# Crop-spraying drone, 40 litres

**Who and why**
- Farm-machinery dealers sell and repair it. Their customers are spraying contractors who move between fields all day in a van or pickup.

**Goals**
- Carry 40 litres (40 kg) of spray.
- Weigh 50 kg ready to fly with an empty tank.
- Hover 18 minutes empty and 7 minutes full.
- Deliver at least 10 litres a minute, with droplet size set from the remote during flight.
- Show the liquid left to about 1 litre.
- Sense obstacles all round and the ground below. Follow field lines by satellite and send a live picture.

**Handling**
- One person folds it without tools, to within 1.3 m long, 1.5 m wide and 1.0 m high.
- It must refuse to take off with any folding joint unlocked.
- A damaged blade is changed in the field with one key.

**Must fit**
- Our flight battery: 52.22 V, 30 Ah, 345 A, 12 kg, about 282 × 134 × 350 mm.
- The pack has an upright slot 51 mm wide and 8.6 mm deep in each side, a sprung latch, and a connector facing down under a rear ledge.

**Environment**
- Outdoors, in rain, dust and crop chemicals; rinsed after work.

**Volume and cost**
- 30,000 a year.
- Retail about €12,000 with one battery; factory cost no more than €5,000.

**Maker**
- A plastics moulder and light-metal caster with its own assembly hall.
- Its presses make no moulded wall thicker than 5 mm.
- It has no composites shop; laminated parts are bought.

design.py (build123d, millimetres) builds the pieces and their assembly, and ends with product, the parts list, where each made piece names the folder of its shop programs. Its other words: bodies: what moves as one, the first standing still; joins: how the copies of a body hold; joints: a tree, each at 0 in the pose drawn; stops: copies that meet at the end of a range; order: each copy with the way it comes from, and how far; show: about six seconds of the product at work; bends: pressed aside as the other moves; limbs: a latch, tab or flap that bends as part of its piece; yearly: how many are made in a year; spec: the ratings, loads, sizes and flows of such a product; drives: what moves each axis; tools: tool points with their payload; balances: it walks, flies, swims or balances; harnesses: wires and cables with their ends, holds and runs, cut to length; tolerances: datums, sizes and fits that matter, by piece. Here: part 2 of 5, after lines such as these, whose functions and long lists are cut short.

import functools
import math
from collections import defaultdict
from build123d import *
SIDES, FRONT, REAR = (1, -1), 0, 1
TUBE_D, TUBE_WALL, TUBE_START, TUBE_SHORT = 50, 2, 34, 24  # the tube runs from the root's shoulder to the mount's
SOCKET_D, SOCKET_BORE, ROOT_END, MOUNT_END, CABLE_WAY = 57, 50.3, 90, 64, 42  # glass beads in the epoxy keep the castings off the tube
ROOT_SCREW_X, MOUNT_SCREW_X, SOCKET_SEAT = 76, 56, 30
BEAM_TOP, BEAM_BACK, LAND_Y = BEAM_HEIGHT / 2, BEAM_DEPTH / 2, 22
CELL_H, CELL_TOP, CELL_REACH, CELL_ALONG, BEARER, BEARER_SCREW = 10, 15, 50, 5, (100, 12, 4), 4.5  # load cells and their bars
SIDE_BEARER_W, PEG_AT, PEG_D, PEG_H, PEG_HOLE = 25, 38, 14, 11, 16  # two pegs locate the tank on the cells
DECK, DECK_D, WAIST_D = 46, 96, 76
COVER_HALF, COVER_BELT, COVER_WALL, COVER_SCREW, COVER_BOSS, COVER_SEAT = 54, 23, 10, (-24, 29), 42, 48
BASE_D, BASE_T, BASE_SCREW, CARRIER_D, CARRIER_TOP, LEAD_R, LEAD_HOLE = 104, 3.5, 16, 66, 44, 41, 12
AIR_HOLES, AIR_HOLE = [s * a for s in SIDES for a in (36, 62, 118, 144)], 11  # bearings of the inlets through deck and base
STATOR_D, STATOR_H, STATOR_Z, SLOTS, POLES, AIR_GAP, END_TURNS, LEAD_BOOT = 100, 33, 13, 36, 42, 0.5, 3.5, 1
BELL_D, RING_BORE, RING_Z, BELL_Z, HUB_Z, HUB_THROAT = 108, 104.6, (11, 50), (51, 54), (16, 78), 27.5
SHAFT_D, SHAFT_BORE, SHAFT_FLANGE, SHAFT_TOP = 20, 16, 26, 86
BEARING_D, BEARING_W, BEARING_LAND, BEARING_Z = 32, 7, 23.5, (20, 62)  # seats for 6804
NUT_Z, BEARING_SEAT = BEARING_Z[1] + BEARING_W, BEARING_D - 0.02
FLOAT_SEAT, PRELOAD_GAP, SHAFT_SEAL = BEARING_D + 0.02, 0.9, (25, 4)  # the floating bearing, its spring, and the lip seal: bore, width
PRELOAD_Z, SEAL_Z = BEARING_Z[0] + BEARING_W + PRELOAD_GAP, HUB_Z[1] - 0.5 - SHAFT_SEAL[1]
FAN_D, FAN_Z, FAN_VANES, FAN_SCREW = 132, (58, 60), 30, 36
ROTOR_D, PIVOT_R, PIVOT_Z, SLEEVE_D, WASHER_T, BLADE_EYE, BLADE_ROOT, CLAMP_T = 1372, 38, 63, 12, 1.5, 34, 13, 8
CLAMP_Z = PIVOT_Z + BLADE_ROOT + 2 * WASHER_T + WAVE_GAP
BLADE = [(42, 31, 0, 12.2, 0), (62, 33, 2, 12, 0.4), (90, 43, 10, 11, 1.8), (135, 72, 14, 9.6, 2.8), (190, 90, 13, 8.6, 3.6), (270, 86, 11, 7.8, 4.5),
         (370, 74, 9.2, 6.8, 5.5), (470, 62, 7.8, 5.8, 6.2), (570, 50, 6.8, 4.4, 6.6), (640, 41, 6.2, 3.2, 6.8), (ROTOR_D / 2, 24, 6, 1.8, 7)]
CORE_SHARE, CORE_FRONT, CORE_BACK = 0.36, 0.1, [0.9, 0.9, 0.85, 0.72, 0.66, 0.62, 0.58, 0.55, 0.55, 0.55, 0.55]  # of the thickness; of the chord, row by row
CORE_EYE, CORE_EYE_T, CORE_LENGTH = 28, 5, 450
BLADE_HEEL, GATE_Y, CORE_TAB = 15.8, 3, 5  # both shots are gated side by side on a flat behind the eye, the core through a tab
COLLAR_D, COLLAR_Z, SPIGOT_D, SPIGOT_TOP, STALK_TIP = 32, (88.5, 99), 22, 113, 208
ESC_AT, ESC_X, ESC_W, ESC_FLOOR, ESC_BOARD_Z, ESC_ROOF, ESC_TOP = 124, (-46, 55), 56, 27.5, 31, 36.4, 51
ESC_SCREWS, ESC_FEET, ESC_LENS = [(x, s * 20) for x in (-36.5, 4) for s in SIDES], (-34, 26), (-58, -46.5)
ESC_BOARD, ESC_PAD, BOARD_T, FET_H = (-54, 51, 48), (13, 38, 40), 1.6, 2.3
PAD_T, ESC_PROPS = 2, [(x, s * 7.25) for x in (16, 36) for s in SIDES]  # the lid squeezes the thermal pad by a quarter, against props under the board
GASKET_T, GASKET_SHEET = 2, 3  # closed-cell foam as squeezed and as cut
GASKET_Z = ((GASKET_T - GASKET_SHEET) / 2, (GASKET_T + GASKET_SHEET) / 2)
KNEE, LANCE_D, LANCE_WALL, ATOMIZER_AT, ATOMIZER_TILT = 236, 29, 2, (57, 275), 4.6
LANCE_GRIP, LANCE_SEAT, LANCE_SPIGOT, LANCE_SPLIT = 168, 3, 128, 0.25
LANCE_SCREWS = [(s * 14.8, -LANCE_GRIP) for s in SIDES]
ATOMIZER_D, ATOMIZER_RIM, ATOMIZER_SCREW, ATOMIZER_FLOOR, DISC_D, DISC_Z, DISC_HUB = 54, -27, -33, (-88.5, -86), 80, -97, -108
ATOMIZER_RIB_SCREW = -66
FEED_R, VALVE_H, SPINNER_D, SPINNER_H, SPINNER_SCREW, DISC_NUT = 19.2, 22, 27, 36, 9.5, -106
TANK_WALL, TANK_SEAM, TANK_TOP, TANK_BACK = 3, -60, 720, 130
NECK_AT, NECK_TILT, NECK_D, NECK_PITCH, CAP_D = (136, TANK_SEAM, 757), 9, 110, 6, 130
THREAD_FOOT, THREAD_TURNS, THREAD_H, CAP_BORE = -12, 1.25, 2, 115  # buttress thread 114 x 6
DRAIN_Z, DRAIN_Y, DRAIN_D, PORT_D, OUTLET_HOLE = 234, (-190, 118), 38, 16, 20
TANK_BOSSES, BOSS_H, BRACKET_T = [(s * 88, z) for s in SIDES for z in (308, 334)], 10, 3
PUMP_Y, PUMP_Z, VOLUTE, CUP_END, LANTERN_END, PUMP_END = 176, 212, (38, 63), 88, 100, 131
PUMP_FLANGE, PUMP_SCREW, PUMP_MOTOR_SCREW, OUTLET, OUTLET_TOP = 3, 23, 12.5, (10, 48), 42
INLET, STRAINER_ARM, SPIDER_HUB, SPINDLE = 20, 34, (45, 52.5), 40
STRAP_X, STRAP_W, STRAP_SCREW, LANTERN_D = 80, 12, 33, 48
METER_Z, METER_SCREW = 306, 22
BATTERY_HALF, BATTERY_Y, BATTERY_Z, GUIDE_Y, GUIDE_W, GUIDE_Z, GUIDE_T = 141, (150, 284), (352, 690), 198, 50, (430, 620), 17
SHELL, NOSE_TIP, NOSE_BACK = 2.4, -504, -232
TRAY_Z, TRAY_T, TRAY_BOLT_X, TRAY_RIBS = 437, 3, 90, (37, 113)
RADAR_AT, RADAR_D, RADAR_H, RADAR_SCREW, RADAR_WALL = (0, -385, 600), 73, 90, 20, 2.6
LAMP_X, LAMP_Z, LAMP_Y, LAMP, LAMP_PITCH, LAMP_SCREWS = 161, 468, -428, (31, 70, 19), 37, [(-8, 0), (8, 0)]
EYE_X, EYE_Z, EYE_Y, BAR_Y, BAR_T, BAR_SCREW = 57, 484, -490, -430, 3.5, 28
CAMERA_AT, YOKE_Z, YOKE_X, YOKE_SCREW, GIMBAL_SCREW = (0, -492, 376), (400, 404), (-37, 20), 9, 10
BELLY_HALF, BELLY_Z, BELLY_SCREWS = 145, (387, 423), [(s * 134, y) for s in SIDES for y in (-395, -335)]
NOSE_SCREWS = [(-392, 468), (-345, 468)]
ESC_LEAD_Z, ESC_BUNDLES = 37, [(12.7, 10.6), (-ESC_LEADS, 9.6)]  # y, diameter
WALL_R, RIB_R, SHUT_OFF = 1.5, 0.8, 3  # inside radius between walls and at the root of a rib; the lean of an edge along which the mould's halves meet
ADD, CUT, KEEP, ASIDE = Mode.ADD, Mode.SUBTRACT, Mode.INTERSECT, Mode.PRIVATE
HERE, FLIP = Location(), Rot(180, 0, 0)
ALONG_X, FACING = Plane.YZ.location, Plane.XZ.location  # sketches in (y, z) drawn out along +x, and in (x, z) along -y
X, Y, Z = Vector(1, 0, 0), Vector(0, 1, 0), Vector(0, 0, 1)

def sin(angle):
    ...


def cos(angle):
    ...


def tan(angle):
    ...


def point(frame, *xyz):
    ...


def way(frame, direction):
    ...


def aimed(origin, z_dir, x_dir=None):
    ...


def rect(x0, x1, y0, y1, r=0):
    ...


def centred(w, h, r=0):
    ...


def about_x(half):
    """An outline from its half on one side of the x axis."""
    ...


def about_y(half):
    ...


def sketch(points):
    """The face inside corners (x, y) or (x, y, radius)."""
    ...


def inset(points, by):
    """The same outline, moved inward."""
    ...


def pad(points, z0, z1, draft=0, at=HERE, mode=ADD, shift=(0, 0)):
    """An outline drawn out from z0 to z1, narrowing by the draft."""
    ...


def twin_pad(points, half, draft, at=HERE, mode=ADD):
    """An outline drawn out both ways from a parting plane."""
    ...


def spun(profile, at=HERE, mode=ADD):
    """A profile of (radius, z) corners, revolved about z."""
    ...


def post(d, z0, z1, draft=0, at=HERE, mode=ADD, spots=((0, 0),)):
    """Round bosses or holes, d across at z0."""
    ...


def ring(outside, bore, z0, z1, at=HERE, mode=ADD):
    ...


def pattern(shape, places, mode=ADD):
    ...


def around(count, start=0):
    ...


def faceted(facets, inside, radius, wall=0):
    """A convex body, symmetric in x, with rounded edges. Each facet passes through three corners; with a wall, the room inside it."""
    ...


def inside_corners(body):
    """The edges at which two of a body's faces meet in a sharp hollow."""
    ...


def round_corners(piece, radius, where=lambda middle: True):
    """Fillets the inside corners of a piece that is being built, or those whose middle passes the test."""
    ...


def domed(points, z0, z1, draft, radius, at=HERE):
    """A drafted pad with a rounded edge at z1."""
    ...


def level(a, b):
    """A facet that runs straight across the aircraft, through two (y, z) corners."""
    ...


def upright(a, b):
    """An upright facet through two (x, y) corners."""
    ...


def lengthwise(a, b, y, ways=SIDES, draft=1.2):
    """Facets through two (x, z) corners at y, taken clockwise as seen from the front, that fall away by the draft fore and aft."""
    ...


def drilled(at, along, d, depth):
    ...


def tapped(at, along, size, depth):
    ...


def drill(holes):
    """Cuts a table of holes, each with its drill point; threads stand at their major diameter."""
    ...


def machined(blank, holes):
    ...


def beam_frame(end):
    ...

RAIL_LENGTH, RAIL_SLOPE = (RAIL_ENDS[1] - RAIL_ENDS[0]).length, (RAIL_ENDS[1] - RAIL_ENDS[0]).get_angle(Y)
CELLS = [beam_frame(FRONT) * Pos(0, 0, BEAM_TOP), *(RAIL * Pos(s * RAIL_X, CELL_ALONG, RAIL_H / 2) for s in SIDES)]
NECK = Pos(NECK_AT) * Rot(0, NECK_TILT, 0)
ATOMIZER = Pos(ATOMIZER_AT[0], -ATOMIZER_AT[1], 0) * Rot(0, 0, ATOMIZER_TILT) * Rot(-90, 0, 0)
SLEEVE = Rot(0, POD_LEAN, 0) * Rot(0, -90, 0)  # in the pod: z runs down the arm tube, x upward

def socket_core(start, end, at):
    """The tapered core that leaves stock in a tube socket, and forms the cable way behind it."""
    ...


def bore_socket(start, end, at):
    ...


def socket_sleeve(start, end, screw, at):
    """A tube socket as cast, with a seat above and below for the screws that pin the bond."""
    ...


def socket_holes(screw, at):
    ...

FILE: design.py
def mount_casting():
    """A waisted lattice between two motor decks, open at the sides for the cables and for the motors' air, which comes in past the speed controllers."""
    top = DECK + 1.2
    with BuildPart() as mount:
        spun(about_x([(WAIST_D / 2, 12), (DECK_D / 2, DECK - 6), (DECK_D / 2, top + 1), (0, top + 1)]))
        pad(about_x([(50, top - 0.8), (0, top), (-50, top - 0.8)]), -60, 60, at=ALONG_X, mode=KEEP)
        twin_pad(about_x([(60, 39), (48, 39, 2), (25, 11, 6)]), 50, -1, FACING, CUT)
        twin_pad(about_x([(-25.5, 27, 3), (-44, 40, 2), (-60, 40)]), 50, -1, FACING, CUT)
        socket_sleeve(TUBE_SHORT - 3, MOUNT_END, MOUNT_SCREW_X, SLEEVE)
        for s in SIDES:
            twin_pad([(23.5, s * 19, 1.5), (41.5, s * 41.5, 1.5), (20.3, s * 41.5, 1)], 50, -1, FACING, CUT)
            twin_pad([(-20.3, s * 35.6, 1.5), (-28, s * 34, 1.5), (-39, s * 41.5, 1.5), (-20.3, s * 41.5, 1)], 50, -1, FACING, CUT)
            spun(about_x([(5, 0), (4.2, COVER_BOSS), (0, COVER_BOSS)]), FACING * Pos(COVER_SCREW[0], s * COVER_SCREW[1]))
        twin_pad(about_x([(18.5, 12, 6), (17, 30, 3), (11.7, 35, 2), (11.7, 41.5, 1), (-11.7, 41.5, 1), (-11.7, 35, 2), (-19.3, 32, 2)]), 50, -1, FACING, CUT)
        add(socket_core(TUBE_SHORT, MOUNT_END, SLEEVE), mode=CUT)
    return mount.part


BASE_SCREWS = [(a * BASE_SCREW, b * BASE_SCREW) for a in SIDES for b in SIDES]
MOUNT_HOLES = [*(tapped((x, y, s * DECK), Z * -s, 5, 10) for s in SIDES for x, y in BASE_SCREWS),
               *(drilled((0, k * LEAD_R, s * DECK), Z * -s, LEAD_HOLE, 7) for s in SIDES for k in SIDES),
               *(drilled((LEAD_R * cos(a), LEAD_R * sin(a), s * DECK), Z * -s, AIR_HOLE, 6) for s in SIDES for a in AIR_HOLES),
               *(tapped((COVER_SCREW[0], s * COVER_BOSS, k * COVER_SCREW[1]), Y * -s, 4, 8) for s in SIDES for k in SIDES),
               *socket_holes(MOUNT_SCREW_X, SLEEVE)]


def make_motor_mount():
    with BuildPart() as mount:
        add(mount_casting())
        pad(centred(200, 200), -DECK, DECK, mode=KEEP)
        bore_socket(TUBE_SHORT, MOUNT_END, SLEEVE)
        for s in SIDES:  # pilot for the shaft's flange, and the way into the hollow shaft
            post(SHAFT_FLANGE, s * DECK, s * (DECK - 2.2), mode=CUT)
            post(SHAFT_D, s * DECK, s * (DECK - 8), mode=CUT)
        drill(MOUNT_HOLES)
    return mount.part


def pod_skin(wall=0):
    belt = about_x([(93, 0, 50), (80, 46, 30), (38, 77, 30), (-30, 77, 30), (-66, 58, 22), (-69, 0, 50)])
    neck = [(60 * cos(36 * k), 60 * sin(36 * k), 50) for k in range(10)]
    rows = [(COVER_HALF - wall * 0.7, inset(neck, wall * 0.7)), (COVER_BELT - wall * 0.2, inset(belt, wall))]
    return loft([Pos(0, 0, z) * sketch(p) for z, p in [(-z, p) for z, p in rows] + rows[::-1]], ruled=True, mode=ASIDE)


def pod_room():
    with BuildPart() as room:
        add(pod_skin(COVER_WALL))
        post(BASE_D + 1, -COVER_HALF - 4, COVER_HALF + 4, at=Rot(0, 0, -90))
        pad(about_x([(49, 24, 4), (0, 37, 10), (-49, 24, 4)]), -75, -30, at=ALONG_X)
    return room.part


def make_pod_cover():
    """Half of the faceted foam bumper round the mount."""
    side, screws = Rot(-90, 0, 0), [(COVER_SCREW[0], s * COVER_SCREW[1]) for s in SIDES]
    with BuildPart() as cover:
        add(pod_skin())
        add(pod_room(), mode=CUT)
        post(17, COVER_BOSS, 60, -2, side, spots=screws)
        for s in SIDES:
            post(DECK_D + 1, s * (DECK - 17), s * DECK, at=Rot(0, 0, -90), mode=CUT)
        split(bisect_by=Plane.XZ, keep=Keep.BOTTOM)
        post(9.5, COVER_SEAT, 80, -1.5, side, CUT, screws)
        post(4.5, COVER_BOSS - 1, COVER_SEAT, -1, side, CUT, screws)
    return cover.part


# ---------------------------------------------------------------- motors and rotors

def base_casting():
    r, carrier = BASE_D / 2, CARRIER_D / 2
    with BuildPart() as base:
        spun([(9, 0), (r, 0), (r - 0.3, 8), (r - 2.3, 8), (r - 2.6, BASE_T, 1), (carrier + 1.5, BASE_T, 1), (carrier + 0.4, CARRIER_TOP),
              (carrier - 2.2, CARRIER_TOP), (carrier - 3.3, BASE_T, 1), (14.6, BASE_T, 1), (14, 14), (BEARING_LAND / 2 + 0.3, 14),
              (BEARING_LAND / 2, BEARING_Z[0]), (9.7, BEARING_Z[0])])
        pattern(pad(rect(13, carrier - 2, -1.4, 1.4), BASE_T - 1, 13, 3, mode=ASIDE), around(4))
        pattern(post(AIR_HOLE, 0, BASE_T + 0.5, -4, Pos(LEAD_R + 0.2, 0), ASIDE), [Rot(0, 0, a) for a in (90, -90, *AIR_HOLES)], CUT)
    return base.part


BASE_HOLES = [drilled((x, y, 0), Z, 5.5, BASE_T + 1) for x, y in BASE_SCREWS]


def make_motor_base():
    """Carries the stator and the fixed shaft; air and the phase leads pass through its ring of holes."""
    carrier = CARRIER_D / 2 - 0.02
    with BuildPart() as base:
        add(base_casting())
        spun([(carrier, STATOR_Z), (carrier + 4, STATOR_Z), (carrier + 4, CARRIER_TOP), (carrier - 0.5, CARRIER_TOP), (carrier, CARRIER_TOP - 0.5)], mode=CUT)
        post(SHAFT_D, 0, BEARING_Z[0], mode=CUT)
        drill(BASE_HOLES)
    return base.part


SHAFT_OUTSIDE = [(SHAFT_D / 2 - 0.7, SHAFT_TOP), (SHAFT_D / 2, SHAFT_TOP - 0.7), (SHAFT_D / 2, BEARING_Z[0]), (SHAFT_D / 2 + 0.025, BEARING_Z[0] - 1),
                 (SHAFT_D / 2 + 0.025, 0), (SHAFT_FLANGE / 2 - 0.05, 0), (SHAFT_FLANGE / 2 - 0.05, -2)]


def make_motor_shaft():
    """Hollow and fixed: hose and cables pass through the spinning hub. M20 x 1 at its end."""
    with BuildPart() as shaft:
        spun([*SHAFT_OUTSIDE, (SHAFT_BORE / 2, -2), (SHAFT_BORE / 2, SHAFT_TOP)])
    return shaft.part


SPACER_TUBE = (23, 1.4)


def make_bearing_spacer():
    with BuildPart() as spacer:
        ring(SPACER_TUBE[0], SPACER_TUBE[0] - 2 * SPACER_TUBE[1], BEARING_Z[0] + BEARING_W, BEARING_Z[1])
    return spacer.part


def make_stator():
    r, top = STATOR_D / 2, STATOR_Z + STATOR_H
    with BuildPart() as stator:
        ring(STATOR_D, CARRIER_D, STATOR_Z, top)
        pattern(pad(rect(r - 2, r + 1, -0.9, 0.9), STATOR_Z, top, mode=ASIDE), around(SLOTS, 180 / SLOTS), CUT)
        pattern(pad(about_x([(r - 3, 3.6), (r - 13, 2.8)]), STATOR_Z - END_TURNS, top + END_TURNS, mode=ASIDE), around(SLOTS))
        post(10, LEAD_BOOT, STATOR_Z, spots=[(0, LEAD_R)])  # the boot with the three bullet sockets
    return stator.part


def make_magnet_ring():
    with BuildPart() as rotor:
        ring(BELL_D, RING_BORE, *RING_Z)
        pattern(pad(rect(STATOR_D / 2 + AIR_GAP, RING_BORE / 2 + 0.3, -3.1, 3.1), STATOR_Z, STATOR_Z + STATOR_H, mode=ASIDE), around(POLES))
    return rotor.part


PIVOTS = [(s * PIVOT_R, 0) for s in SIDES]
FAN_SCREWS = [(0, s * FAN_SCREW) for s in SIDES]
BELL_SPIGOT, CLIP_GROOVE = STATOR_Z + STATOR_H + 0.5, (33.7, 1.3)  # groove to DIN 472, 32 x 1.2
HUB_WAIST = BEARING_Z[1] + 0.6  # where the two cores meet
BELL_BRIDGE = about_x([(PIVOT_R + 10, 6.5, 9), (0, 29, 24), (-PIVOT_R - 10, 6.5, 9)])  # leads the blades' pull round the bearings
BELL_HOLES = [*(tapped((x, y, PIVOT_Z), -Z, 8, 15) for x, y in PIVOTS), *(tapped((x, y, FAN_Z[0]), -Z, 3, 8) for x, y in FAN_SCREWS)]


def bell_casting():
    r, (under, over), (foot, top), cored = BELL_D / 2, BELL_Z, HUB_Z, BEARING_D / 2 - 0.4
    with BuildPart() as bell:
        spun([(18, under), (r - 4.6, under, 1), (r - 4.2, BELL_SPIGOT), (r - 1.2, BELL_SPIGOT), (r - 1, RING_Z[1] - 0.4), (r, RING_Z[1] - 0.4),
              (r, RING_Z[1] + 2.5), (r - 0.3, over), (18, over)])
        pad(BELL_BRIDGE, over - 1, PIVOT_Z - 0.5, 3)
        pad(about_x([(PIVOT_R - 7.5, 11.5, 2), (0, 26.5, 22), (7.5 - PIVOT_R, 11.5, 2)]), under, PIVOT_Z - 4, 3, mode=CUT)
        post(34, under, PIVOT_Z, mode=CUT)
        spun([(cored, foot), (18.8, foot), (20, PIVOT_Z - 3), (19.7, PIVOT_Z - 1), (19, top), (cored, top), (cored - 0.5, HUB_WAIST), (HUB_THROAT / 2, HUB_WAIST),
              (HUB_THROAT / 2 + 0.75, PRELOAD_Z - 0.6), (cored - 0.3, PRELOAD_Z - 0.6)])
        post(18, PIVOT_Z - 1, PIVOT_Z, 3, spots=PIVOTS)
        post(8, over - 1, FAN_Z[0], 3, spots=FAN_SCREWS)
        pattern(post(19, over, under, 5, Pos(38, 0), ASIDE), [Rot(0, 0, a + b) for a in (0, 180) for b in (56, 124)], CUT)
        post(6, PIVOT_Z, under, 3, mode=CUT, spots=PIVOTS)
    return bell.part


def make_rotor_bell():
    """Carries magnet ring, fan and blades. The outer 6804 locates it, between a shoulder and a ring; the inner one floats on a wave spring."""
    seat, loose, spigot, (foot, top) = BEARING_SEAT / 2, FLOAT_SEAT / 2, RING_BORE / 2 - 0.02, HUB_Z
    with BuildPart() as bell:
        add(bell_casting())
        spun([(0, foot), (loose + 0.5, foot), (loose, foot + 0.5), (loose, PRELOAD_Z), (0, PRELOAD_Z)], mode=CUT)
        spun([(0, top), (seat + 0.5, top), (seat, top - 0.5), (seat, BEARING_Z[1]), (0, BEARING_Z[1])], mode=CUT)
        post(CLIP_GROOVE[0], NUT_Z, NUT_Z + CLIP_GROOVE[1], mode=CUT)
        spun([(spigot - 0.4, BELL_SPIGOT), (BELL_D, BELL_SPIGOT), (BELL_D, RING_Z[1]), (spigot, RING_Z[1]), (spigot, BELL_SPIGOT + 0.4)], mode=CUT)
        drill(BELL_HOLES)
    return bell.part


def make_fan_disc():
    """Its vanes draw air up through the windings and throw it out at the rim."""
    r, (under, over) = FAN_D / 2, FAN_Z
    with BuildPart() as fan:
        ring(FAN_D, 41, under, over)
        pattern(pad(rect(r - 17, r - 0.4, -0.75, 0.75), under, BELL_Z[0] + 0.5, 1, mode=ASIDE), around(FAN_VANES, 6))
        post(BELL_D + 1, BELL_Z[1], BELL_Z[0], -2, mode=CUT)
        post(3.4, under, over, mode=CUT, spots=FAN_SCREWS)
        pad(inset(BELL_BRIDGE, -0.1), under, over, mode=CUT)
    return fan.part


CLAMP_HOLES = [drilled((x, y, CLAMP_Z + CLAMP_T), -Z, 8.5, CLAMP_T + 1) for x, y in PIVOTS]


def clamp_casting():
    """Ties the two blade pivots together above the hub."""
    outline = about_x([(PIVOT_R + 14, 11, 9), (24, 15, 12), (0, 27, 20), (-24, 15, 12), (-PIVOT_R - 14, 11, 9)])
    with BuildPart() as clamp:
        pad(outline, CLAMP_Z, CLAMP_Z + 4, 3)
        post(38, CLAMP_Z + 1, CLAMP_Z + CLAMP_T, 3)
        post(18, CLAMP_Z + 1, CLAMP_Z + CLAMP_T, 3, spots=PIVOTS)
        pad(centred(2 * PIVOT_R, 5), CLAMP_Z + 1, CLAMP_Z + CLAMP_T - 1, 3)
        post(29.5, CLAMP_Z, CLAMP_Z + CLAMP_T, -3.5, mode=CUT)
        post(6.5, CLAMP_Z, CLAMP_Z + CLAMP_T, -3.5, mode=CUT, spots=PIVOTS)
    return clamp.part


def make_blade_clamp():
    return machined(clamp_casting(), CLAMP_HOLES)


SLEEVE_WALL = 1.8


def make_blade_sleeve():
    with BuildPart() as sleeve:
        ring(SLEEVE_D, SLEEVE_D - 2 * SLEEVE_WALL, PIVOT_Z, CLAMP_Z)
    return sleeve.part


def make_blade_washer():
    with BuildPart() as washer:
        ring(28, SLEEVE_D + 0.2, 0, WASHER_T)
    return washer.part


# Aerofoil: share of the chord from the leading edge, share of the thickness
AEROFOIL = [(0, 0), (0.04, 0.45), (0.14, 0.85), (0.32, 1), (0.55, 0.85), (0.8, 0.46), (1, 0)]
EDGE_LAND, ROOT_LAND, CAMBER = 0.9, 9, 0.04


def blade_line(row, hand, face, core=False):
    """The upper (1) or lower (-1) line of a section through the blade or its core, from the leading edge back."""
    radius, chord, pitch, thick, rise = row
    formed = min(pitch / 6, 1)  # the root is flat and even
    ahead, land = 0.5 - 0.12 * formed, ROOT_LAND + (EDGE_LAND - ROOT_LAND) * min(1, (radius - PIVOT_R) / 90)
    if core:
        stations = [(CORE_FRONT + (CORE_BACK[BLADE.index(row)] - CORE_FRONT) * k / 6, CORE_SHARE * thick) for k in range(7)]
    else:
        stations = [(u, land + (thick - land) * t) for u, t in AEROFOIL]
    return [Vector(radius - PIVOT_R, hand * (ahead - u) * chord * cos(pitch),
                   rise + chord * ((ahead - 0.1 - u) * sin(pitch) + 4 * CAMBER * formed * (u * (1 - u) - 0.2)) + face * depth / 2) for u, depth in stations]


def blade_curve(points):
    return Edge.make_spline(points, parameters=list(range(len(points))))


def blade_foil(hand, core=False):
    sections = []
    for row in BLADE:
        upper, lower = blade_line(row, hand, 1, core), blade_line(row, hand, -1, core)[::-1]
        sections.append(Face(Wire([blade_curve(upper), Edge.make_line(upper[-1], lower[0]), blade_curve(lower), Edge.make_line(lower[-1], upper[0])])))
    foil = loft(sections, mode=ASIDE)
    return foil.split(Plane.YZ.offset(CORE_LENGTH), Keep.BOTTOM) if core else foil


def blade_boss(core=False):
    d, thick = (CORE_EYE, CORE_EYE_T) if core else (BLADE_EYE, BLADE_ROOT)
    with BuildPart() as boss:
        spun(about_x([(d / 2, 0), (d / 2 - thick / 2 * tan(1.8), thick / 2), (0, thick / 2)]), Rot(0, 0, 180))
        if core:
            twin_pad(centred(10, CORE_TAB), thick / 2, 1.8, Pos(-BLADE_HEEL, GATE_Y))
        twin_pad(rect(-BLADE_HEEL, d, -d, d), BLADE_ROOT, 1.8, mode=KEEP)
    return boss.part


def blade_bore():
    return spun(about_x([(SLEEVE_D / 2 + 0.1, 0), (SLEEVE_D / 2 + 0.17, BLADE_ROOT / 2), (0, BLADE_ROOT / 2)]), mode=ASIDE)


def make_blade_core(hand):
    """The first shot: a twisted strip with an eye, which the second mould's pin locates."""
    with BuildPart() as core:
        add(blade_foil(hand, core=True))
        add(blade_boss(core=True))
        add(blade_bore(), mode=CUT)
    return core.part


def make_blade(hand):
    """Hand 1 lifts when it turns anticlockwise, seen from above. It fuses with its core, which is of the same nylon."""
    with BuildPart() as blade:
        add(blade_foil(hand))
        add(blade_boss())
        for room in (blade_bore(), blade_boss(core=True), blade_foil(hand, core=True)):
            add(room, mode=CUT)
    return blade.part


NUT_NOSE = [(13.5, HUB_Z[1] + 1.5), (SHAFT_SEAL[0] / 2, HUB_Z[1] + 0.5), (SHAFT_SEAL[0] / 2, NUT_Z + 2.5), (BEARING_LAND / 2, NUT_Z + 0.8), (BEARING_LAND / 2, NUT_Z)]
CAP_NUT_TOP = SHAFT_TOP + 5
COLLAR_GROOVE = (COLLAR_Z[1] + 4, COLLAR_Z[1] + 7, SPIGOT_D - 2.4)
NUT_HOLES, COLLAR_HOLES = ([drilled((0, s * r, z), Y * -s, 3, 2) for s in SIDES] for r, z in ((13.5, SHAFT_TOP - 3), (COLLAR_D / 2, sum(COLLAR_Z) / 2)))  # for a pin spanner


def make_shaft_nut():
    """M20 x 1 with thread lock; clamps the inner rings of an upper motor."""
    with BuildPart() as nut:
        spun([(SHAFT_D / 2, CAP_NUT_TOP), (12.7, CAP_NUT_TOP), (13.5, CAP_NUT_TOP - 0.8), *NUT_NOSE, (SHAFT_D / 2, NUT_Z)])
        drill(NUT_HOLES)
    return nut.part


def make_shaft_plug():
    """Keeps rain out of an upper motor's shaft."""
    r = SHAFT_BORE / 2
    with BuildPart() as plug:
        spun([(0, SHAFT_TOP + 3), (9.3, SHAFT_TOP + 3, 1), (9.4, SHAFT_TOP), (r + 0.1, SHAFT_TOP), (r, SHAFT_TOP - 6), (r - 0.6, SHAFT_TOP - 7),
              (r - 2, SHAFT_TOP - 7), (r - 2.2, SHAFT_TOP + 0.5), (0, SHAFT_TOP + 0.5)])
    return plug.part


def make_collar(top):
    """M20 x 1 with thread lock; clamps the inner rings of a lower motor, and carries an antenna stalk or a lance on its spigot."""
    r, spigot, (low, high, root) = COLLAR_D / 2, SPIGOT_D / 2, COLLAR_GROOVE
    with BuildPart() as collar:
        spun([(SHAFT_BORE / 2, top), (spigot - 0.6, top), (spigot, top - 0.6), (spigot, COLLAR_Z[1]), (r, COLLAR_Z[1]), (r, COLLAR_Z[0]),
              (13.5, COLLAR_Z[0]), *NUT_NOSE, (SHAFT_D / 2, NUT_Z), (SHAFT_D / 2, SHAFT_TOP + 2), (SHAFT_D / 2 - 0.5, SHAFT_TOP + 2),
              (SHAFT_D / 2 - 0.5, SHAFT_TOP + 5), (SHAFT_BORE / 2, SHAFT_TOP + 5)])
        ring(COLLAR_D, root, low, high, mode=CUT)
        drill(COLLAR_HOLES)
    return collar.part


def make_antenna_stalk():
    foot = COLLAR_Z[1]
    with BuildPart() as stalk:
        spun([(SPIGOT_D / 2 + 0.17, foot), (14.6, foot), (13.2, SPIGOT_TOP + 1, 6), (10.4, SPIGOT_TOP + 9, 20), (6.8, STALK_TIP, 6), (0, STALK_TIP),
              (0, STALK_TIP - 2.2), (4.7, STALK_TIP - 2.2, 4), (8.1, SPIGOT_TOP + 8), (9.8, SPIGOT_TOP + 0.5), (SPIGOT_D / 2 + 0.03, SPIGOT_TOP + 0.5)])
    return stalk.part


# ---------------------------------------------------------------- speed controllers

def esc_slots():
    """Across the seam of the two saddles; they drain the box."""
    return [pad(centred(4.2, ESC_W + 8), 0.3, 6, 4, Pos(22 + 10 * k, 0), ASIDE) for k in range(3)]


def make_esc_saddle():
    """Two of them box in the tube; each is the floor of one speed controller."""
    outline = rect(ESC_LENS[0] - 1, ESC_X[1] + 0.5, -ESC_W / 2 - 0.6, ESC_W / 2 + 0.6, 4)
    with BuildPart() as saddle:
        pad(outline, 0.3, ESC_FLOOR, 1)
        add(domed(inset(outline, 2), 0.3, TUBE_D / 2, 1, 1), mode=CUT)
        post(TUBE_D + 0.1, -80, 80, at=ALONG_X * Pos(0, -0.1), mode=CUT)
        post(7, ESC_FLOOR - 1, ESC_BOARD_Z, 1, spots=ESC_SCREWS)
        post(7, ESC_FLOOR - 1, 21, 1, spots=ESC_SCREWS)
        post(3.5, ESC_FLOOR - 1, ESC_BOARD_Z, 1, spots=ESC_PROPS)
        add(esc_slots(), mode=CUT)
        post(2.35, ESC_BOARD_Z, 22.5, 0.5, mode=CUT, spots=ESC_SCREWS)
        post(4.5, TUBE_D / 2 - 1, ESC_FLOOR, mode=CUT, spots=[(x, 0) for x in ESC_FEET])
    return saddle.part


ESC_OUTLINE, ESC_RIM, ESC_SEAT = rect(*ESC_X, -ESC_W / 2, ESC_W / 2, 4), ESC_FLOOR + GASKET_T, ESC_BOARD_Z + BOARD_T + 4
ESC_HUMPS = [(-27, 12), (41, ESC_X[1] - 0.6)]  # over the capacitors, and over the wire pads


def esc_mouths():
    """The notches in the case's ends: for the leads, and for the board's lamp."""
    return [pad(rect(ESC_X[1] - 5, ESC_X[1] + 3, -22, 22), ESC_RIM, 46, 3, mode=ASIDE), pad(rect(ESC_X[0] - 3, ESC_X[0] + 5, -17, 17), ESC_RIM, 34, 3, mode=ASIDE)]


def make_esc_case():
    """A finned lid that takes the transistors' heat through a pad."""
    half = ESC_W / 2 - 0.6
    with BuildPart() as case:
        pad(ESC_OUTLINE, ESC_RIM, ESC_ROOF + 2, 2)
        for x0, x1 in ESC_HUMPS:
            pad(rect(x0, x1, -half, half, 3.5), ESC_ROOF + 1, ESC_TOP, 2)
        fin = pad(rect(-1.2, 1.2, -half, half, 0.9), ESC_ROOF + 1, ESC_TOP, 2, mode=ASIDE)
        pattern(fin, [Pos(x, 0) for x in (-42, -36.5, -31, *(16 + 5.25 * k for k in range(5)))])
        pad(inset(ESC_OUTLINE, 2), ESC_RIM, ESC_ROOF, 3, mode=CUT)
        for x0, x1 in ESC_HUMPS:
            pad(rect(x0 + 2, x1 - 2, 2.2 - half, half - 2.2, 2), ESC_ROOF - 1, ESC_TOP - 2, 2.5, mode=CUT)
        for x, y in ESC_SCREWS:  # screw wells: two hang in the hump, two stand among the fins
            across = sorted((y * 0.74, y * 1.31))
            if x > 0:
                pad(rect(x - 5.2, x + 7, *across, 3), ESC_TOP - 1, ESC_BOARD_Z + BOARD_T, 2)
            else:
                for z in (ESC_BOARD_Z + BOARD_T, ESC_TOP - 1):
                    pad(rect(x - 5.8, x + 5.8, *across, 1), ESC_ROOF + 1, z, 2)
        post(7.6, ESC_TOP, ESC_SEAT, 2.5, mode=CUT, spots=ESC_SCREWS)
        post(3.7, ESC_SEAT, ESC_BOARD_Z, 3, mode=CUT, spots=ESC_SCREWS)
        add(esc_mouths(), mode=CUT)
    return case.part


def make_esc_gasket():
    with BuildPart() as gasket:
        pad(ESC_OUTLINE, *GASKET_Z)
        pad(inset(ESC_OUTLINE, 3.2), *GASKET_Z, mode=CUT)
    return gasket.part


def make_lead_seal():
    """Silicone that fills the notch round the two bundles, and takes their pull off the pads."""
    with BuildPart() as seal:
        add(esc_mouths()[0])
        pad(rect(ESC_X[1] - 3.2, ESC_X[1], -ESC_W, ESC_W), ESC_RIM, ESC_TOP, mode=KEEP)
        for y, d in ESC_BUNDLES:
            post(d, 0, 2 * ESC_X[1], at=ALONG_X, mode=CUT, spots=[(y, ESC_LEAD_Z)])
    return seal.part


def make_lamp_seal():
    """Silicone that fills the notch round the board's tongue."""
    with BuildPart() as seal:
        add(esc_mouths()[1])
        pad(rect(ESC_X[0], ESC_X[0] + 2, -ESC_W, ESC_W), ESC_RIM, ESC_TOP, mode=KEEP)
        pad(BOARDS["esc"][0], ESC_BOARD_Z, ESC_BOARD_Z + BOARD_T, mode=CUT)
    return seal.part


def lens_mouth():
    return pad(rect(ESC_LENS[1] - 4, ESC_LENS[1] + 3, -17, 17), ESC_FLOOR, 35, 3, mode=ASIDE)


def make_arm_light_lens():
    outline = rect(*ESC_LENS, 1 - ESC_W / 2, ESC_W / 2 - 1, 3)
    with BuildPart() as lens:
        pad(outline, ESC_FLOOR, ESC_TOP, 1.5)
        fillet(lens.edges().group_by(Axis.Z)[-1], 2)
        add(domed([(x, y, 1.8) for x, y, _ in inset(outline, 1.8)], ESC_FLOOR, ESC_TOP - 1.8, 1.5, 0.9), mode=CUT)
        add(lens_mouth(), mode=CUT)
    return lens.part


# ---------------------------------------------------------------- lances and atomizers

def lance_body(wall=0):
    """Neck, knee, crank and the atomizer's crown; with a wall, the way for hose and cable."""
    down, top, r = aimed((0, 0, 0), -Y, -Z), DECK + COLLAR_Z[1] + 0.2, LANCE_D / 2 - wall
    low, high, root = (DECK + COLLAR_GROOVE[0], DECK + COLLAR_GROOVE[1], COLLAR_GROOVE[2] / 2 + 0.2)
    grip, crown = SPIGOT_D / 2 - 0.02, ATOMIZER_D / 2 + 1 - wall
    mouth = [(0, top - 3), (grip, top - 3), (grip, low + 0.1), (root, low + 0.4), (root, high - 0.4), (grip, high - 0.1), (grip, top + 13)] if wall \
        else [(0, top), (grip - 1, top), (15, top + 0.6), (15, top + 11)]
    skirt = [(crown, ATOMIZER_RIM + 3, RIB_R), (22.6, ATOMIZER_RIM + 2), (22.6, -44), (0, -44)] if wall \
        else [(crown, ATOMIZER_RIM + 0.5), (24.8, ATOMIZER_RIM + 0.1, 0.5), (24.8, -39), (21, -39.6), (0, -39.6)]
    crank = point(ATOMIZER, -9, 0, -19) - Vector(0, -KNEE)
    with BuildPart() as body:
        spun([*mouth, (19.5 - wall, top + 14 + wall), (19.5 - wall, 200 - wall / 2), (r, 207 - wall / 2), (r, KNEE), (0, KNEE)], down)
        with Locations(Pos(0, -KNEE) * down):
            Sphere(r + 0.6)
        post(2 * r - 0.4, 0, crank.length, -2.5, aimed((0, -KNEE, 0), crank, -Z))
        spun([(0, -wall), (16 - wall / 2, -1 - wall, 5), (crown, -15 - wall / 2, 5), *skirt], ATOMIZER * Rot(0, 0, 90))
    return body.part


def make_lance_shell(half):
    """Half 1 takes the screws' heads, half -1 their threads."""
    rim_screw = point(ATOMIZER, 0, 0, ATOMIZER_SCREW)
    with BuildPart() as shell:
        add(lance_body())
        add(lance_body(LANCE_WALL) - pad(centred(44, 3.4), -1, 20, 1, Pos(0, -LANCE_GRIP), ASIDE) - post(8 + half, -1, 20, -1, HERE, ASIDE, LANCE_SCREWS), mode=CUT)
        post(SPIGOT_D - 0.04, LANCE_GRIP - 6, LANCE_GRIP + 8, at=aimed((0, 0, 0), -Y, -Z), mode=CUT)
        split(bisect_by=Plane.XY.offset(LANCE_SPLIT), keep=Keep.TOP)
        round_corners(shell, RIB_R, lambda p: abs(p.Y + LANCE_GRIP) < 13)  # the clamping rib and the neck's shoulder
        post(3.2 if half > 0 else 2.35, 0, 8, 0.5, mode=CUT, spots=LANCE_SCREWS)
        post(6, 23.5, 17.5, 1, spots=[(rim_screw.X, rim_screw.Y)])
        post(2.3, 17.5, 28, mode=CUT, spots=[(rim_screw.X, rim_screw.Y)])
        if half > 0:
            for x, y in LANCE_SCREWS:  # the heads' pockets are open to the side
                pad(centred(14, 6, 2.9), LANCE_SEAT, 22, -1, Pos(x + math.copysign(4, x), y), CUT)
        else:
            mirror(about=Plane.XY, mode=Mode.REPLACE)
    return shell.part


def atomizer_moulding():
    r, (under, over) = ATOMIZER_D / 2, ATOMIZER_FLOOR
    with BuildPart() as housing:
        spun([(4, under), (r + 2, under), (DISC_D / 2, under - 2), (DISC_D / 2 - 0.1, under), (r + 2.5, over + 0.4), (r + 0.5, over + 3), (r, ATOMIZER_RIM),
              (r - 1.9, ATOMIZER_RIM), (r - 2.45, over, 1.2), (4, over)])
        post(3.4, under, over, mode=CUT, spots=[(0, s * SPINNER_SCREW) for s in SIDES])
        post(7, under, over, mode=CUT, spots=[(-FEED_R, 0)])
        pattern(domed(rect(r - 4.3, r - 0.7, -5, 5, 1), over - 1, ATOMIZER_RIB_SCREW + 5, 0.6, 0.5), around(2, 45))
        round_corners(housing, RIB_R, lambda p: math.hypot(p.X, p.Y) < r)
        pad(rect(-r - 4.5, -r + 1, -2, 2, 1), over + 0.1, over + 26, 1)  # the rib that marks the feed side
    return housing.part

ATOMIZER_RIB_SEATS = [turn * Pos(ATOMIZER_D / 2 + 0.37, 0, ATOMIZER_RIB_SCREW) * ALONG_X for turn in around(2, 45)]
ATOMIZER_HOLES = [*(drilled((0, s * (ATOMIZER_D / 2 + 0.1), ATOMIZER_SCREW), Y * -s, 3.2, 4) for s in SIDES),
                  *(drilled(seat.position, way(seat, -Z), 2.3, 10) for seat in ATOMIZER_RIB_SEATS)]


def make_atomizer_housing():
    return machined(atomizer_moulding(), ATOMIZER_HOLES)


def flatted(d, z0, z1, at=HERE, mode=ADD, draft=0):
    """A shaft, or its bore, with a driving flat."""
    add(post(d, z0, z1, draft, at, ASIDE) & pad(rect(-d, d / 2 - 0.5, -d, d), z0, z1, draft, at, ASIDE), mode=mode)


def make_atomizer_disc():
    """Ribs fling the liquid outward, and a ring of teeth breaks it again."""
    r = DISC_D / 2
    with BuildPart() as disc:
        spun([(0, DISC_Z + 6), (4.9, DISC_Z + 6), (5, DISC_Z + 2, RIB_R), (r - 0.1, DISC_Z + 2), (r, DISC_Z), (11.5, DISC_Z, RIB_R), (10, DISC_HUB + 1), (8.4, DISC_HUB + 1),
              (8.2, DISC_Z, RIB_R), (5, DISC_Z, RIB_R), (4.8, DISC_NUT), (0, DISC_NUT)])
        pattern(pad(rect(13, r - 8, -0.6, 0.6), DISC_Z + 2, DISC_Z + 3.6, 2, mode=ASIDE), around(12))
        pattern(pad(rect(r - 3.5, r - 0.8, -1.2, 1.2), DISC_Z + 2, DISC_Z + 5.6, 2, mode=ASIDE), around(36, 5))
        spun([(0, DISC_NUT), (2.65, DISC_NUT), (2.5, DISC_Z), (2.5, DISC_Z + 6), (0, DISC_Z + 6)], mode=CUT)
        pad(rect(2, 3, -2, 2), DISC_Z, DISC_Z + 2.8)  # lies on the shaft's flat
    return disc.part


# ---------------------------------------------------------------- tank and pumps

def cell_facet(cell):
    """The face of the tank that lies on a load cell's bearer."""
    return level(*(tuple(point(cell, 0, y, CELL_TOP))[1:] for y in (0, CELL_REACH)))


@functools.cache
def tank_body(wall=0):
    seam, top = TANK_SEAM, TANK_TOP
    under = point(CELLS[1], 0, 0, CELL_TOP)
    under = under.Z + (seam - under.Y) * tan(RAIL_SLOPE)
    shoulders = [*lengthwise((0, top), (180, top), seam), *lengthwise((182, top), (204, 692), seam), *lengthwise((203, 692), (207, 580), seam),
                 *lengthwise((200, under), (0, under), seam, [-1]), cell_facet(CELLS[1]),
                 level((-128, top), (-198, 657)), level((-198, 657), (-226, 608)), level((-226, 608), (-226, 560)), upright((140, -226), (205, -165)),
                 ((145, -198, 657), (138, -226, 608), (204, -160, 634)), ((145, -198, 657), (186, -162, 668), (180, -122, top)),
                 level((138, 600), (138, top)), level((108, top), (138, 694)), upright((172, 138), (205, 105))]
    belly = [level((0, 660), (100, 660)), *lengthwise((141, 600), (146, 312), seam), *lengthwise((146, 312), (116, 283), seam),
             *lengthwise((116, 282), (0, 282), seam), level((-206, 600), (-206, 296)), level((-206, 297), (-192, 284)), upright((100, -206), (145, -160)),
             level((TANK_BACK, 600), (TANK_BACK, 290)), upright((118, TANK_BACK), (145, 102))]
    chin = [level((0, 590), (100, 590)), *lengthwise((78, 590), (70, 530), seam, [-1]), cell_facet(CELLS[0]), level((-223, 590), (-223, 530)), level((-150, 590), (-150, 530))]
    step = [level((0, 310), (100, 310)), *lengthwise((124, 285), (108, 239), seam), *lengthwise((108, 238), (0, 238), seam),
            level((-168, 285), (-150, 240)), level((90, 285), (80, 240))]
    sump = [level((0, 305), (100, 305)), *lengthwise((104, 285), (56, 224), seam), *lengthwise((56, 221), (0, 221), seam),
            level((-190, 285), (-180, 224)), level((104, 285), (94, 224))]
    groove = about_y([(39, top - 15, 8), (50, top + 2), (50, top + 30)])
    r = DRAIN_D / 2 - wall
    with BuildPart() as body:
        add(faceted(shoulders, (0, seam, 650), 12, wall))
        twin_pad(inset(groove, -wall), 220, -1, Pos(0, seam) * FACING, CUT)
        for facets, inside, radius in ((belly, (0, seam, 450), 10), (chin, (0, -190, 560), 6), (step, (0, seam, 270), 9), (sump, (0, seam, 260), 9)):
            add(faceted(facets, inside, radius, wall))
        spun([(0, DRAIN_Y[0] + wall), (r - 1.5, DRAIN_Y[0] + wall, 6.5 - wall), (r + 1, seam), (r - 2, DRAIN_Y[1] - wall, 6.5 - wall), (0, DRAIN_Y[1] - wall)],
             aimed((0, 0, DRAIN_Z), Y, Z))
        post(NECK_D - 2 * wall, -75, 40, at=NECK)
        fillet(inside_corners(body.solid()), 3 + wall)
    return body.part


TANK_HOLES = [drilled((0, y, DRAIN_Z), Y * s, d, TANK_WALL + 2) for y, s, d in zip(DRAIN_Y, SIDES, (PORT_D, OUTLET_HOLE))]


def neck_thread():
    r = NECK_D / 2
    tooth = FACING * sketch([(r - 0.5, -1.1), (r + THREAD_H, -0.7), (r + THREAD_H, 0.5), (r - 0.5, 2.2)])
    return NECK * Pos(0, 0, THREAD_FOOT) * Solid.sweep(tooth, Edge.make_helix(NECK_PITCH, NECK_PITCH * THREAD_TURNS, r), is_frenet=True)


def neck_bead():
    r = NECK_D / 2
    return spun([(r - 0.5, CAP_SKIRT - 1), (r + 2.5, CAP_SKIRT - 1, 0.8), (r + 2.5, CAP_SKIRT - 3, 0.8), (r - 0.5, CAP_SKIRT - 4)], NECK, ASIDE)


def make_tank():
    """Wide shoulders that sit on three load cells, a belly between the side beams, and a stepped sump."""
    with BuildPart() as tank:
        add(tank_body())
        add(tank_body(TANK_WALL), mode=CUT)
        post(NECK_D + 10, 0, 50, at=NECK, mode=CUT)
        add([neck_thread(), neck_bead()])
        drill(TANK_HOLES)
    return tank.part


CAP_SEAT, CAP_SKIRT = 3.5, -24  # the gasket seals on the neck's rim, outside the strainer's flange
CAP_LUG = rect(NECK_D / 2 + 0.6, CAP_BORE / 2 + 0.4, -5, 5)
CAP_LUGS = [Rot(0, 0, a) * Pos(0, 0, THREAD_FOOT + NECK_PITCH * a / 360 - 1) for a in range(45, 360, 90)]


def cap_windows():
    """The cap's thread is four lugs, each cored through a slot in its top"""
    return [pad(inset(CAP_LUG, -0.1), 0, 22, -3, lug, ASIDE) for lug in CAP_LUGS]


def make_filler_cap():
    r, top = CAP_BORE / 2, CAP_SEAT + 3
    with BuildPart() as cap:
        spun([(4, CAP_SEAT), (r, CAP_SEAT), (r + 0.3, CAP_SKIRT), (r + 2, CAP_SKIRT), (r + 3.2, -9), (CAP_D / 2, -9),
              (CAP_D / 2 - 0.1, -6.5), (r + 3.4, -6.5), (r + 3.1, top, 1), (4, top)])
        pattern(pad(rect(r + 2, CAP_D / 2 - 0.3, -1.5, 1.5, 0.8), -7, top - 1, 1, mode=ASIDE), [place * Rot(0, 0, a) for place in around(12) for a in (-6, 0, 6)])
        pattern(pad(rect(r - 11, r - 1, -1.6, 1.6, 1), top - 1, top + 8, 2, mode=ASIDE), around(6))
        pattern(pad(CAP_LUG, 0, -2.4, 3, mode=ASIDE), CAP_LUGS)
        add(cap_windows(), mode=CUT)
    return cap.part


CAP_GASKET = (CAP_BORE + 0.2, NECK_D - 12, 5)  # closed-cell foam


def make_cap_gasket():
    with BuildPart() as gasket:
        ring(*CAP_GASKET[:2], 0, CAP_GASKET[2])
    return gasket.part


def make_tank_boss():
    """Spin-welded to the tank's back, so that no screw pierces the wall."""
    with BuildPart() as boss:
        spun([(1.55, 0), (10, 0), (9.9, 2), (5, 2, 1), (4.7, BOSS_H), (1.65, BOSS_H)])
    return boss.part


def make_tank_peg():
    """Spin-welded under a shoulder; its cone finds the hole in the bearer as the tank is lowered."""
    with BuildPart() as peg:
        spun([(PEG_D / 2, 0), (PEG_D / 2 - 3, PEG_H, 1.5), (0, PEG_H), (0, PEG_H - 2.5), (1.8, PEG_H - 2.5), (PEG_D / 2 - 3.2, 0)])
    return peg.part


STRAP_SCREWS = [(a * STRAP_X, PUMP_Z + b * STRAP_SCREW) for a in SIDES for b in SIDES]
PUMP_RISE = PUMP_Y - TANK_BACK - BOSS_H


def make_pump_bracket():
    """A ribbed plate on the tank's back, with a saddle for each pump; the flow meter sits above them.
    Four horns reach under the latched battery, without touching it, and so keep the tank on its pegs."""
    inner, outer, low, high = STRAP_X - 6.5, STRAP_X + 6.5, PUMP_Z - STRAP_SCREW, PUMP_Z + STRAP_SCREW
    half = [(135, 346, 8), (135, 256, 6), (112, 232, 5), (outer, 232, WALL_R), (outer, 172.5, 6.2), (inner, 172.5, 6.2), (inner, 262, 8)]
    bosses = [(outer, low + 2, 4.2), (inner, low + 2, 4.2), (inner, high - 2, 4.2), (STRAP_X + 2, high - 2, 1.8), (STRAP_X + 2, high + 2, 1.8), (inner, high + 2, 4.2)]
    meter = [(s * METER_SCREW, METER_Z + 26) for s in SIDES]
    with BuildPart() as bracket:
        pad(about_y(half), 0, PUMP_RISE - 0.5, 0.6)
        pad(rect(-140, 140, PUMP_Z + STRAP_SCREW + 7, 360), 10, PUMP_RISE, -1, mode=CUT)
        for s in SIDES:
            pad(rect(*sorted((s * (outer + 2.5), s * 150)), 200, 300), 10, PUMP_RISE, -1, mode=CUT)
        round_corners(bracket, WALL_R)
        add(domed(inset(about_y([*half[:4], *bosses, half[-1]]), 2.25), PUMP_RISE, BRACKET_T, 0.6, WALL_R), mode=CUT)
        pattern(pad(rect(-1.5, 1.5, 320, BATTERY_Z[0] - 3, 1), 0, 30, 0.6, mode=ASIDE), [Pos(s * x, 0) for s in SIDES for x in (104, 120)])
        post(8.5, 1, 12, 1, spots=meter)
        post(10, 1, BRACKET_T + 1.5, 2, spots=TANK_BOSSES)
        round_corners(bracket, RIB_R)
        post(3.4, PUMP_RISE, PUMP_RISE - 16, 0.5, mode=CUT, spots=STRAP_SCREWS)
        post(4.6, 0, PUMP_RISE - 17.5, 1, mode=CUT, spots=STRAP_SCREWS)
        post(3.35, 12, 1.5, 0.5, mode=CUT, spots=meter)
        post(4.8, 0, BRACKET_T + 3, -1, mode=CUT, spots=TANK_BOSSES)
        post(LANTERN_D, -140, 140, at=ALONG_X * Pos(PUMP_Z, PUMP_RISE), mode=CUT)
    return bracket.part


def make_pump_strap():
    r = LANTERN_D / 2
    with BuildPart() as strap:
        spun(about_x([(r + 3, STRAP_W / 2 - 0.6), (r, STRAP_W / 2)]), ALONG_X * Rot(0, 0, -90))
        split(bisect_by=Plane.XY, keep=Keep.TOP)
        for s in SIDES:
            pad(rect(-5.3, 5.3, *sorted((s * (r + 1), s * (STRAP_SCREW + 7))), 1), 0, 4, 2)
        post(4.6, 4, 0, -1, mode=CUT, spots=[(0, s * STRAP_SCREW) for s in SIDES])
    return strap.part


PUMP_SCREWS = [(a * PUMP_SCREW, b * PUMP_SCREW) for a in SIDES for b in SIDES]
PUMP_PLATE, OUTLET_AXIS = centred(57, 57, 6), aimed((OUTLET[0], 0, OUTLET[1]), Y, X)


def volute_room():
    back, rim = VOLUTE
    return spun([(0, INLET), (7.3, INLET), (7, back + 2.5), (21, back + 2.5, 2), (21.5, rim), (0, rim)], mode=ASIDE)


def spider_room():
    """What the three arms fill that carry the spindle's front bearing."""
    floor = VOLUTE[0] + 2.5
    return spun([(0, floor - 9), (7.6, floor - 9), (7.6, floor), (4.3, floor), (3.9, SPIDER_HUB[0]), (0, SPIDER_HUB[0])], mode=ASIDE)


def make_pump_housing():
    """Liquid enters on the axis and leaves by the offset spigot, a 10 mm stem for the flow meter's socket; a face groove takes the 48 x 2 O-ring."""
    back, rim = VOLUTE
    with BuildPart() as housing:
        spun([(0, INLET), (9.7, INLET), (10, back, 1), (23.5, back, 4), (24, rim), (0, rim)])
        pad(PUMP_PLATE, rim, rim - 4, 1)
        post(10.6, 10, OUTLET_TOP, 0.6, OUTLET_AXIS)
        add(volute_room(), mode=CUT)
        pattern(pad(rect(-0.5, 9, -1.05, 1.05), SPIDER_HUB[0], INLET, 1, mode=ASIDE) & spider_room(), around(3, 30))
        post(7.8, *SPIDER_HUB, 1)
        post(4.06, SPIDER_HUB[0] + 1.2, SPIDER_HUB[1], mode=CUT)
        post(7, OUTLET_TOP, 8, 0.6, OUTLET_AXIS, CUT)
        ring(52.8, 47.4, rim - 1.6, rim, mode=CUT)
        post(3.3, rim - 4, rim, -1, mode=CUT, spots=PUMP_SCREWS)
    return housing.part


def make_pump_cup():
    """The wall between the liquid and the driving magnets; it holds the impeller's spindle."""
    rim = VOLUTE[1]
    with BuildPart() as cup:
        pad(PUMP_PLATE, rim, rim + PUMP_FLANGE, 1)
        post(29.2, rim + 1, CUP_END, 0.6)
        post(26.2, rim, CUP_END - 2, 0.6, mode=CUT)
        post(9, CUP_END - 1, CUP_END - 7, 1)
        post(3.96, CUP_END - 7, CUP_END - 1.5, mode=CUT)
        post(3.3, rim, rim + PUMP_FLANGE, mode=CUT, spots=PUMP_SCREWS)
    return cup.part


IMPELLER_BACK, MAGNET_Z = VOLUTE[1] - 7, (VOLUTE[1] + 4, CUP_END - 8)


def make_impeller():
    tip, end = VOLUTE[0] + 3, CUP_END - 7.3
    with BuildPart() as impeller:
        spun([(2.1, IMPELLER_BACK - 2.5), (19, IMPELLER_BACK - 2.5), (19, IMPELLER_BACK), (6.3, IMPELLER_BACK, 1), (6.1, MAGNET_Z[0]), (2.25, MAGNET_Z[0])])
        flatted(10, MAGNET_Z[0], end, draft=0.6)
        post(4.2, IMPELLER_BACK - 2.5, end, -0.5, mode=CUT)
        pattern(pad([(6, 1), (13, 0.5), (18, -4), (18.2, -1.6), (13.8, 2.4), (6, 3)], IMPELLER_BACK - 2, tip, 0.8, mode=ASIDE), around(6))
    return impeller.part


def make_pump_lantern():
    """Holds the motor in line with the cup, round the outer magnets."""
    foot, r = VOLUTE[1] + PUMP_FLANGE, LANTERN_D / 2
    with BuildPart() as lantern:
        pad(PUMP_PLATE, foot, foot + PUMP_FLANGE + 1, 1)
        post(LANTERN_D + 0.22, foot + 1, LANTERN_END, 0.55)
        post(2 * r - 5, foot, LANTERN_END - 3, 0.55, mode=CUT)
        round_corners(lantern, WALL_R)
        post(6.6, foot + 1, foot + 7, 1, spots=PUMP_SCREWS)
        round_corners(lantern, RIB_R)
        post(2.4, foot, foot + 7, 0.6, mode=CUT, spots=PUMP_SCREWS)
        post(12, LANTERN_END - 3, LANTERN_END, mode=CUT)
        post(3.4, LANTERN_END - 3, LANTERN_END, mode=CUT, spots=[(s * PUMP_MOTOR_SCREW, 0) for s in SIDES])
    return lantern.part


# ---------------------------------------------------------------- nose

FLANK = ((45, -500, 521), (55, -305, 607), (88, -325, 568))  # the slope between the spine and each wing
NOSE_SIDE = ((201, -410), (204, NOSE_BACK))
NOSE_RIDGE = [(-500, 521), (-307, 606), (NOSE_BACK, 610)]
RADAR_SLOT, SEAL_SQUEEZE, SEAL_FACES = about_y([(49, NOSE_BACK + 5), (45.5, RADAR_AT[1] - 46.5, 45)]), 0.8, (-2.6, 1)


def vent_frame(side):
    """On a flank: x runs up along it, z outward."""
    a, b, c = (Vector(side * x, y, z) for x, y, z in FLANK)
    return aimed(a + (b - a) * 0.22 + (c - a) * 0.5, (c - a).cross(b - a) * side, b - a)


def nose_screw_frame(side, y, z):
    (x0, y0), (x1, y1) = NOSE_SIDE
    return aimed((side * (x0 + (x1 - x0) * (y - y0) / (y1 - y0)), y, z), (side * (y1 - y0), x0 - x1, 0), Z)


def lamp_frame(side):
    return Pos(side * LAMP_X, LAMP_Y, LAMP_Z) * FACING


@functools.cache
def nose_body(wall=0):
    back, fore = NOSE_BACK, [-1]
    rear = level((back + 30, 400), (back + 30, 600))
    wings = [rear, level((-448, 503), (-325, 570)), level((-325, 570), (back, 573)), upright((78, -452), (182, -442)), upright((184, -442), (201, -412)),
             upright(*NOSE_SIDE), level((-450, 442), (-428, 423)), ((180, -445, 503), (174, -325, 570), (201, -325, 543)),
             *lengthwise((176, 573), (204, 545), back, fore), *lengthwise((204, 447), (180, 420), back, fore), *lengthwise((180, 419), (0, 419), back, fore)]
    spine = [rear, level(*NOSE_RIDGE[:2]), level(*NOSE_RIDGE[1:]), level((NOSE_TIP, 521), (NOSE_TIP, 413)), FLANK,
             ((45, -501, 521), (80, -452, 503), (31, -506, 413)), *lengthwise((104, 560), (104, 440), back, fore), *lengthwise((58, 609), (90, 570), back, fore),
             *lengthwise((72, 420), (33, 406), back, fore), *lengthwise((33, 406), (0, 406), back, fore)]
    with BuildPart() as body:
        add(faceted(wings, (0, -330, 490), 7, wall))
        add(faceted(spine, (0, -330, 490), 5, wall))
        for s in SIDES:
            spun([(0, -EYE_Y - wall), (11.5 - wall, -EYE_Y - wall, 3.2 - wall), (19 - wall, 425), (0, 425)], FACING * Pos(s * EYE_X, EYE_Z))
            add(domed(inset(centred(LAMP[0] + 10.4, LAMP[1] + 10.4, 9.2), wall), -14, LAMP[2] + 1.5 - wall, 2, RIB_R, lamp_frame(s)))
        split(bisect_by=Plane.XZ.offset(-back - wall), keep=Keep.TOP)
        if not wall:
            round_corners(body, SHELL / 2)
    return body.part


def nose_openings():
    """All open toward the rear, so that the cover slides on from the front: for radar, forks, belly, camera, lamps and eyes."""
    return [pad(RADAR_SLOT, 530, 620, mode=ASIDE),
            pad(rect(-230, 230, 380, 537.5), 326, 220, -SHUT_OFF, FACING, ASIDE),
            pad(rect(-BELLY_HALF - 1, BELLY_HALF + 1, 380, 428), 428, 220, -SHUT_OFF, FACING, ASIDE),
            pad(rect(-22.3, 22.3, 380, 459.3, 4), 520, 420, -SHUT_OFF, FACING, ASIDE),
            *(pad(centred(LAMP[0] + 0.8, LAMP[1] + 0.8, 5), LAMP[2] + 3, 8, -1, lamp_frame(s), ASIDE) for s in SIDES),
            *(post(14.6, 1 - EYE_Y, -EYE_Y - 5, -1, FACING * Pos(s * EYE_X, EYE_Z), ASIDE) for s in SIDES)]


def nose_moulding():
    with BuildPart() as cover:
        add(nose_body())
        add(nose_body(SHELL), mode=CUT)
        for opening in nose_openings():
            add(opening, mode=CUT)
    return cover.part


VENT, VENT_PEG = (72, 20, 5), 31
NOSE_HOLES = [*(drilled(f.position, way(f, -Z), 3.4, 4) for s in SIDES for y, z in NOSE_SCREWS for f in [nose_screw_frame(s, y, z)]),
              *(drilled(point(vent_frame(s), x, 0, 0), way(vent_frame(s), -Z), d, 4) for s in SIDES for x, d in ((-VENT_PEG, 3), (-17, 12), (0, 12), (17, 12), (VENT_PEG, 3)))]


def make_nose_cover():
    return machined(nose_moulding(), NOSE_HOLES)


def make_vent_grille():
    length, width, height = VENT
    with BuildPart() as grille:
        pad(centred(length, width, 5), 0, height, 8)
        pattern(pad(centred(3.4, width - 6, 0.8), height, 0, 2, mode=ASIDE), [Pos(5.6 * k, 0) for k in range(-4, 5)], CUT)
        for s in SIDES:
            pad(centred(4.5, width - 8, 1), height, 2, 2, Pos(s * (VENT_PEG - 1.5), 0), CUT)
        post(2.9, 0, -3, 1, spots=[(s * VENT_PEG, 0) for s in SIDES])
    return grille.part


TRAY_TOP, TRAY_EAR, OUTRIGGER_W, OUTRIGGER_RISE = TRAY_Z + TRAY_T, 3.5, 14, 18
TRAY_BOLTS = [beam_frame(FRONT) * Pos(a * TRAY_BOLT_X, b * LAND_Y, -BEAM_TOP) for a in SIDES for b in SIDES]
YOKE_SCREWS = [(s * YOKE_SCREW, CAMERA_AT[1]) for s in SIDES]


def outrigger_reach(y, z):
    return point(nose_screw_frame(1, y, z), 0, 0, -SHELL).X
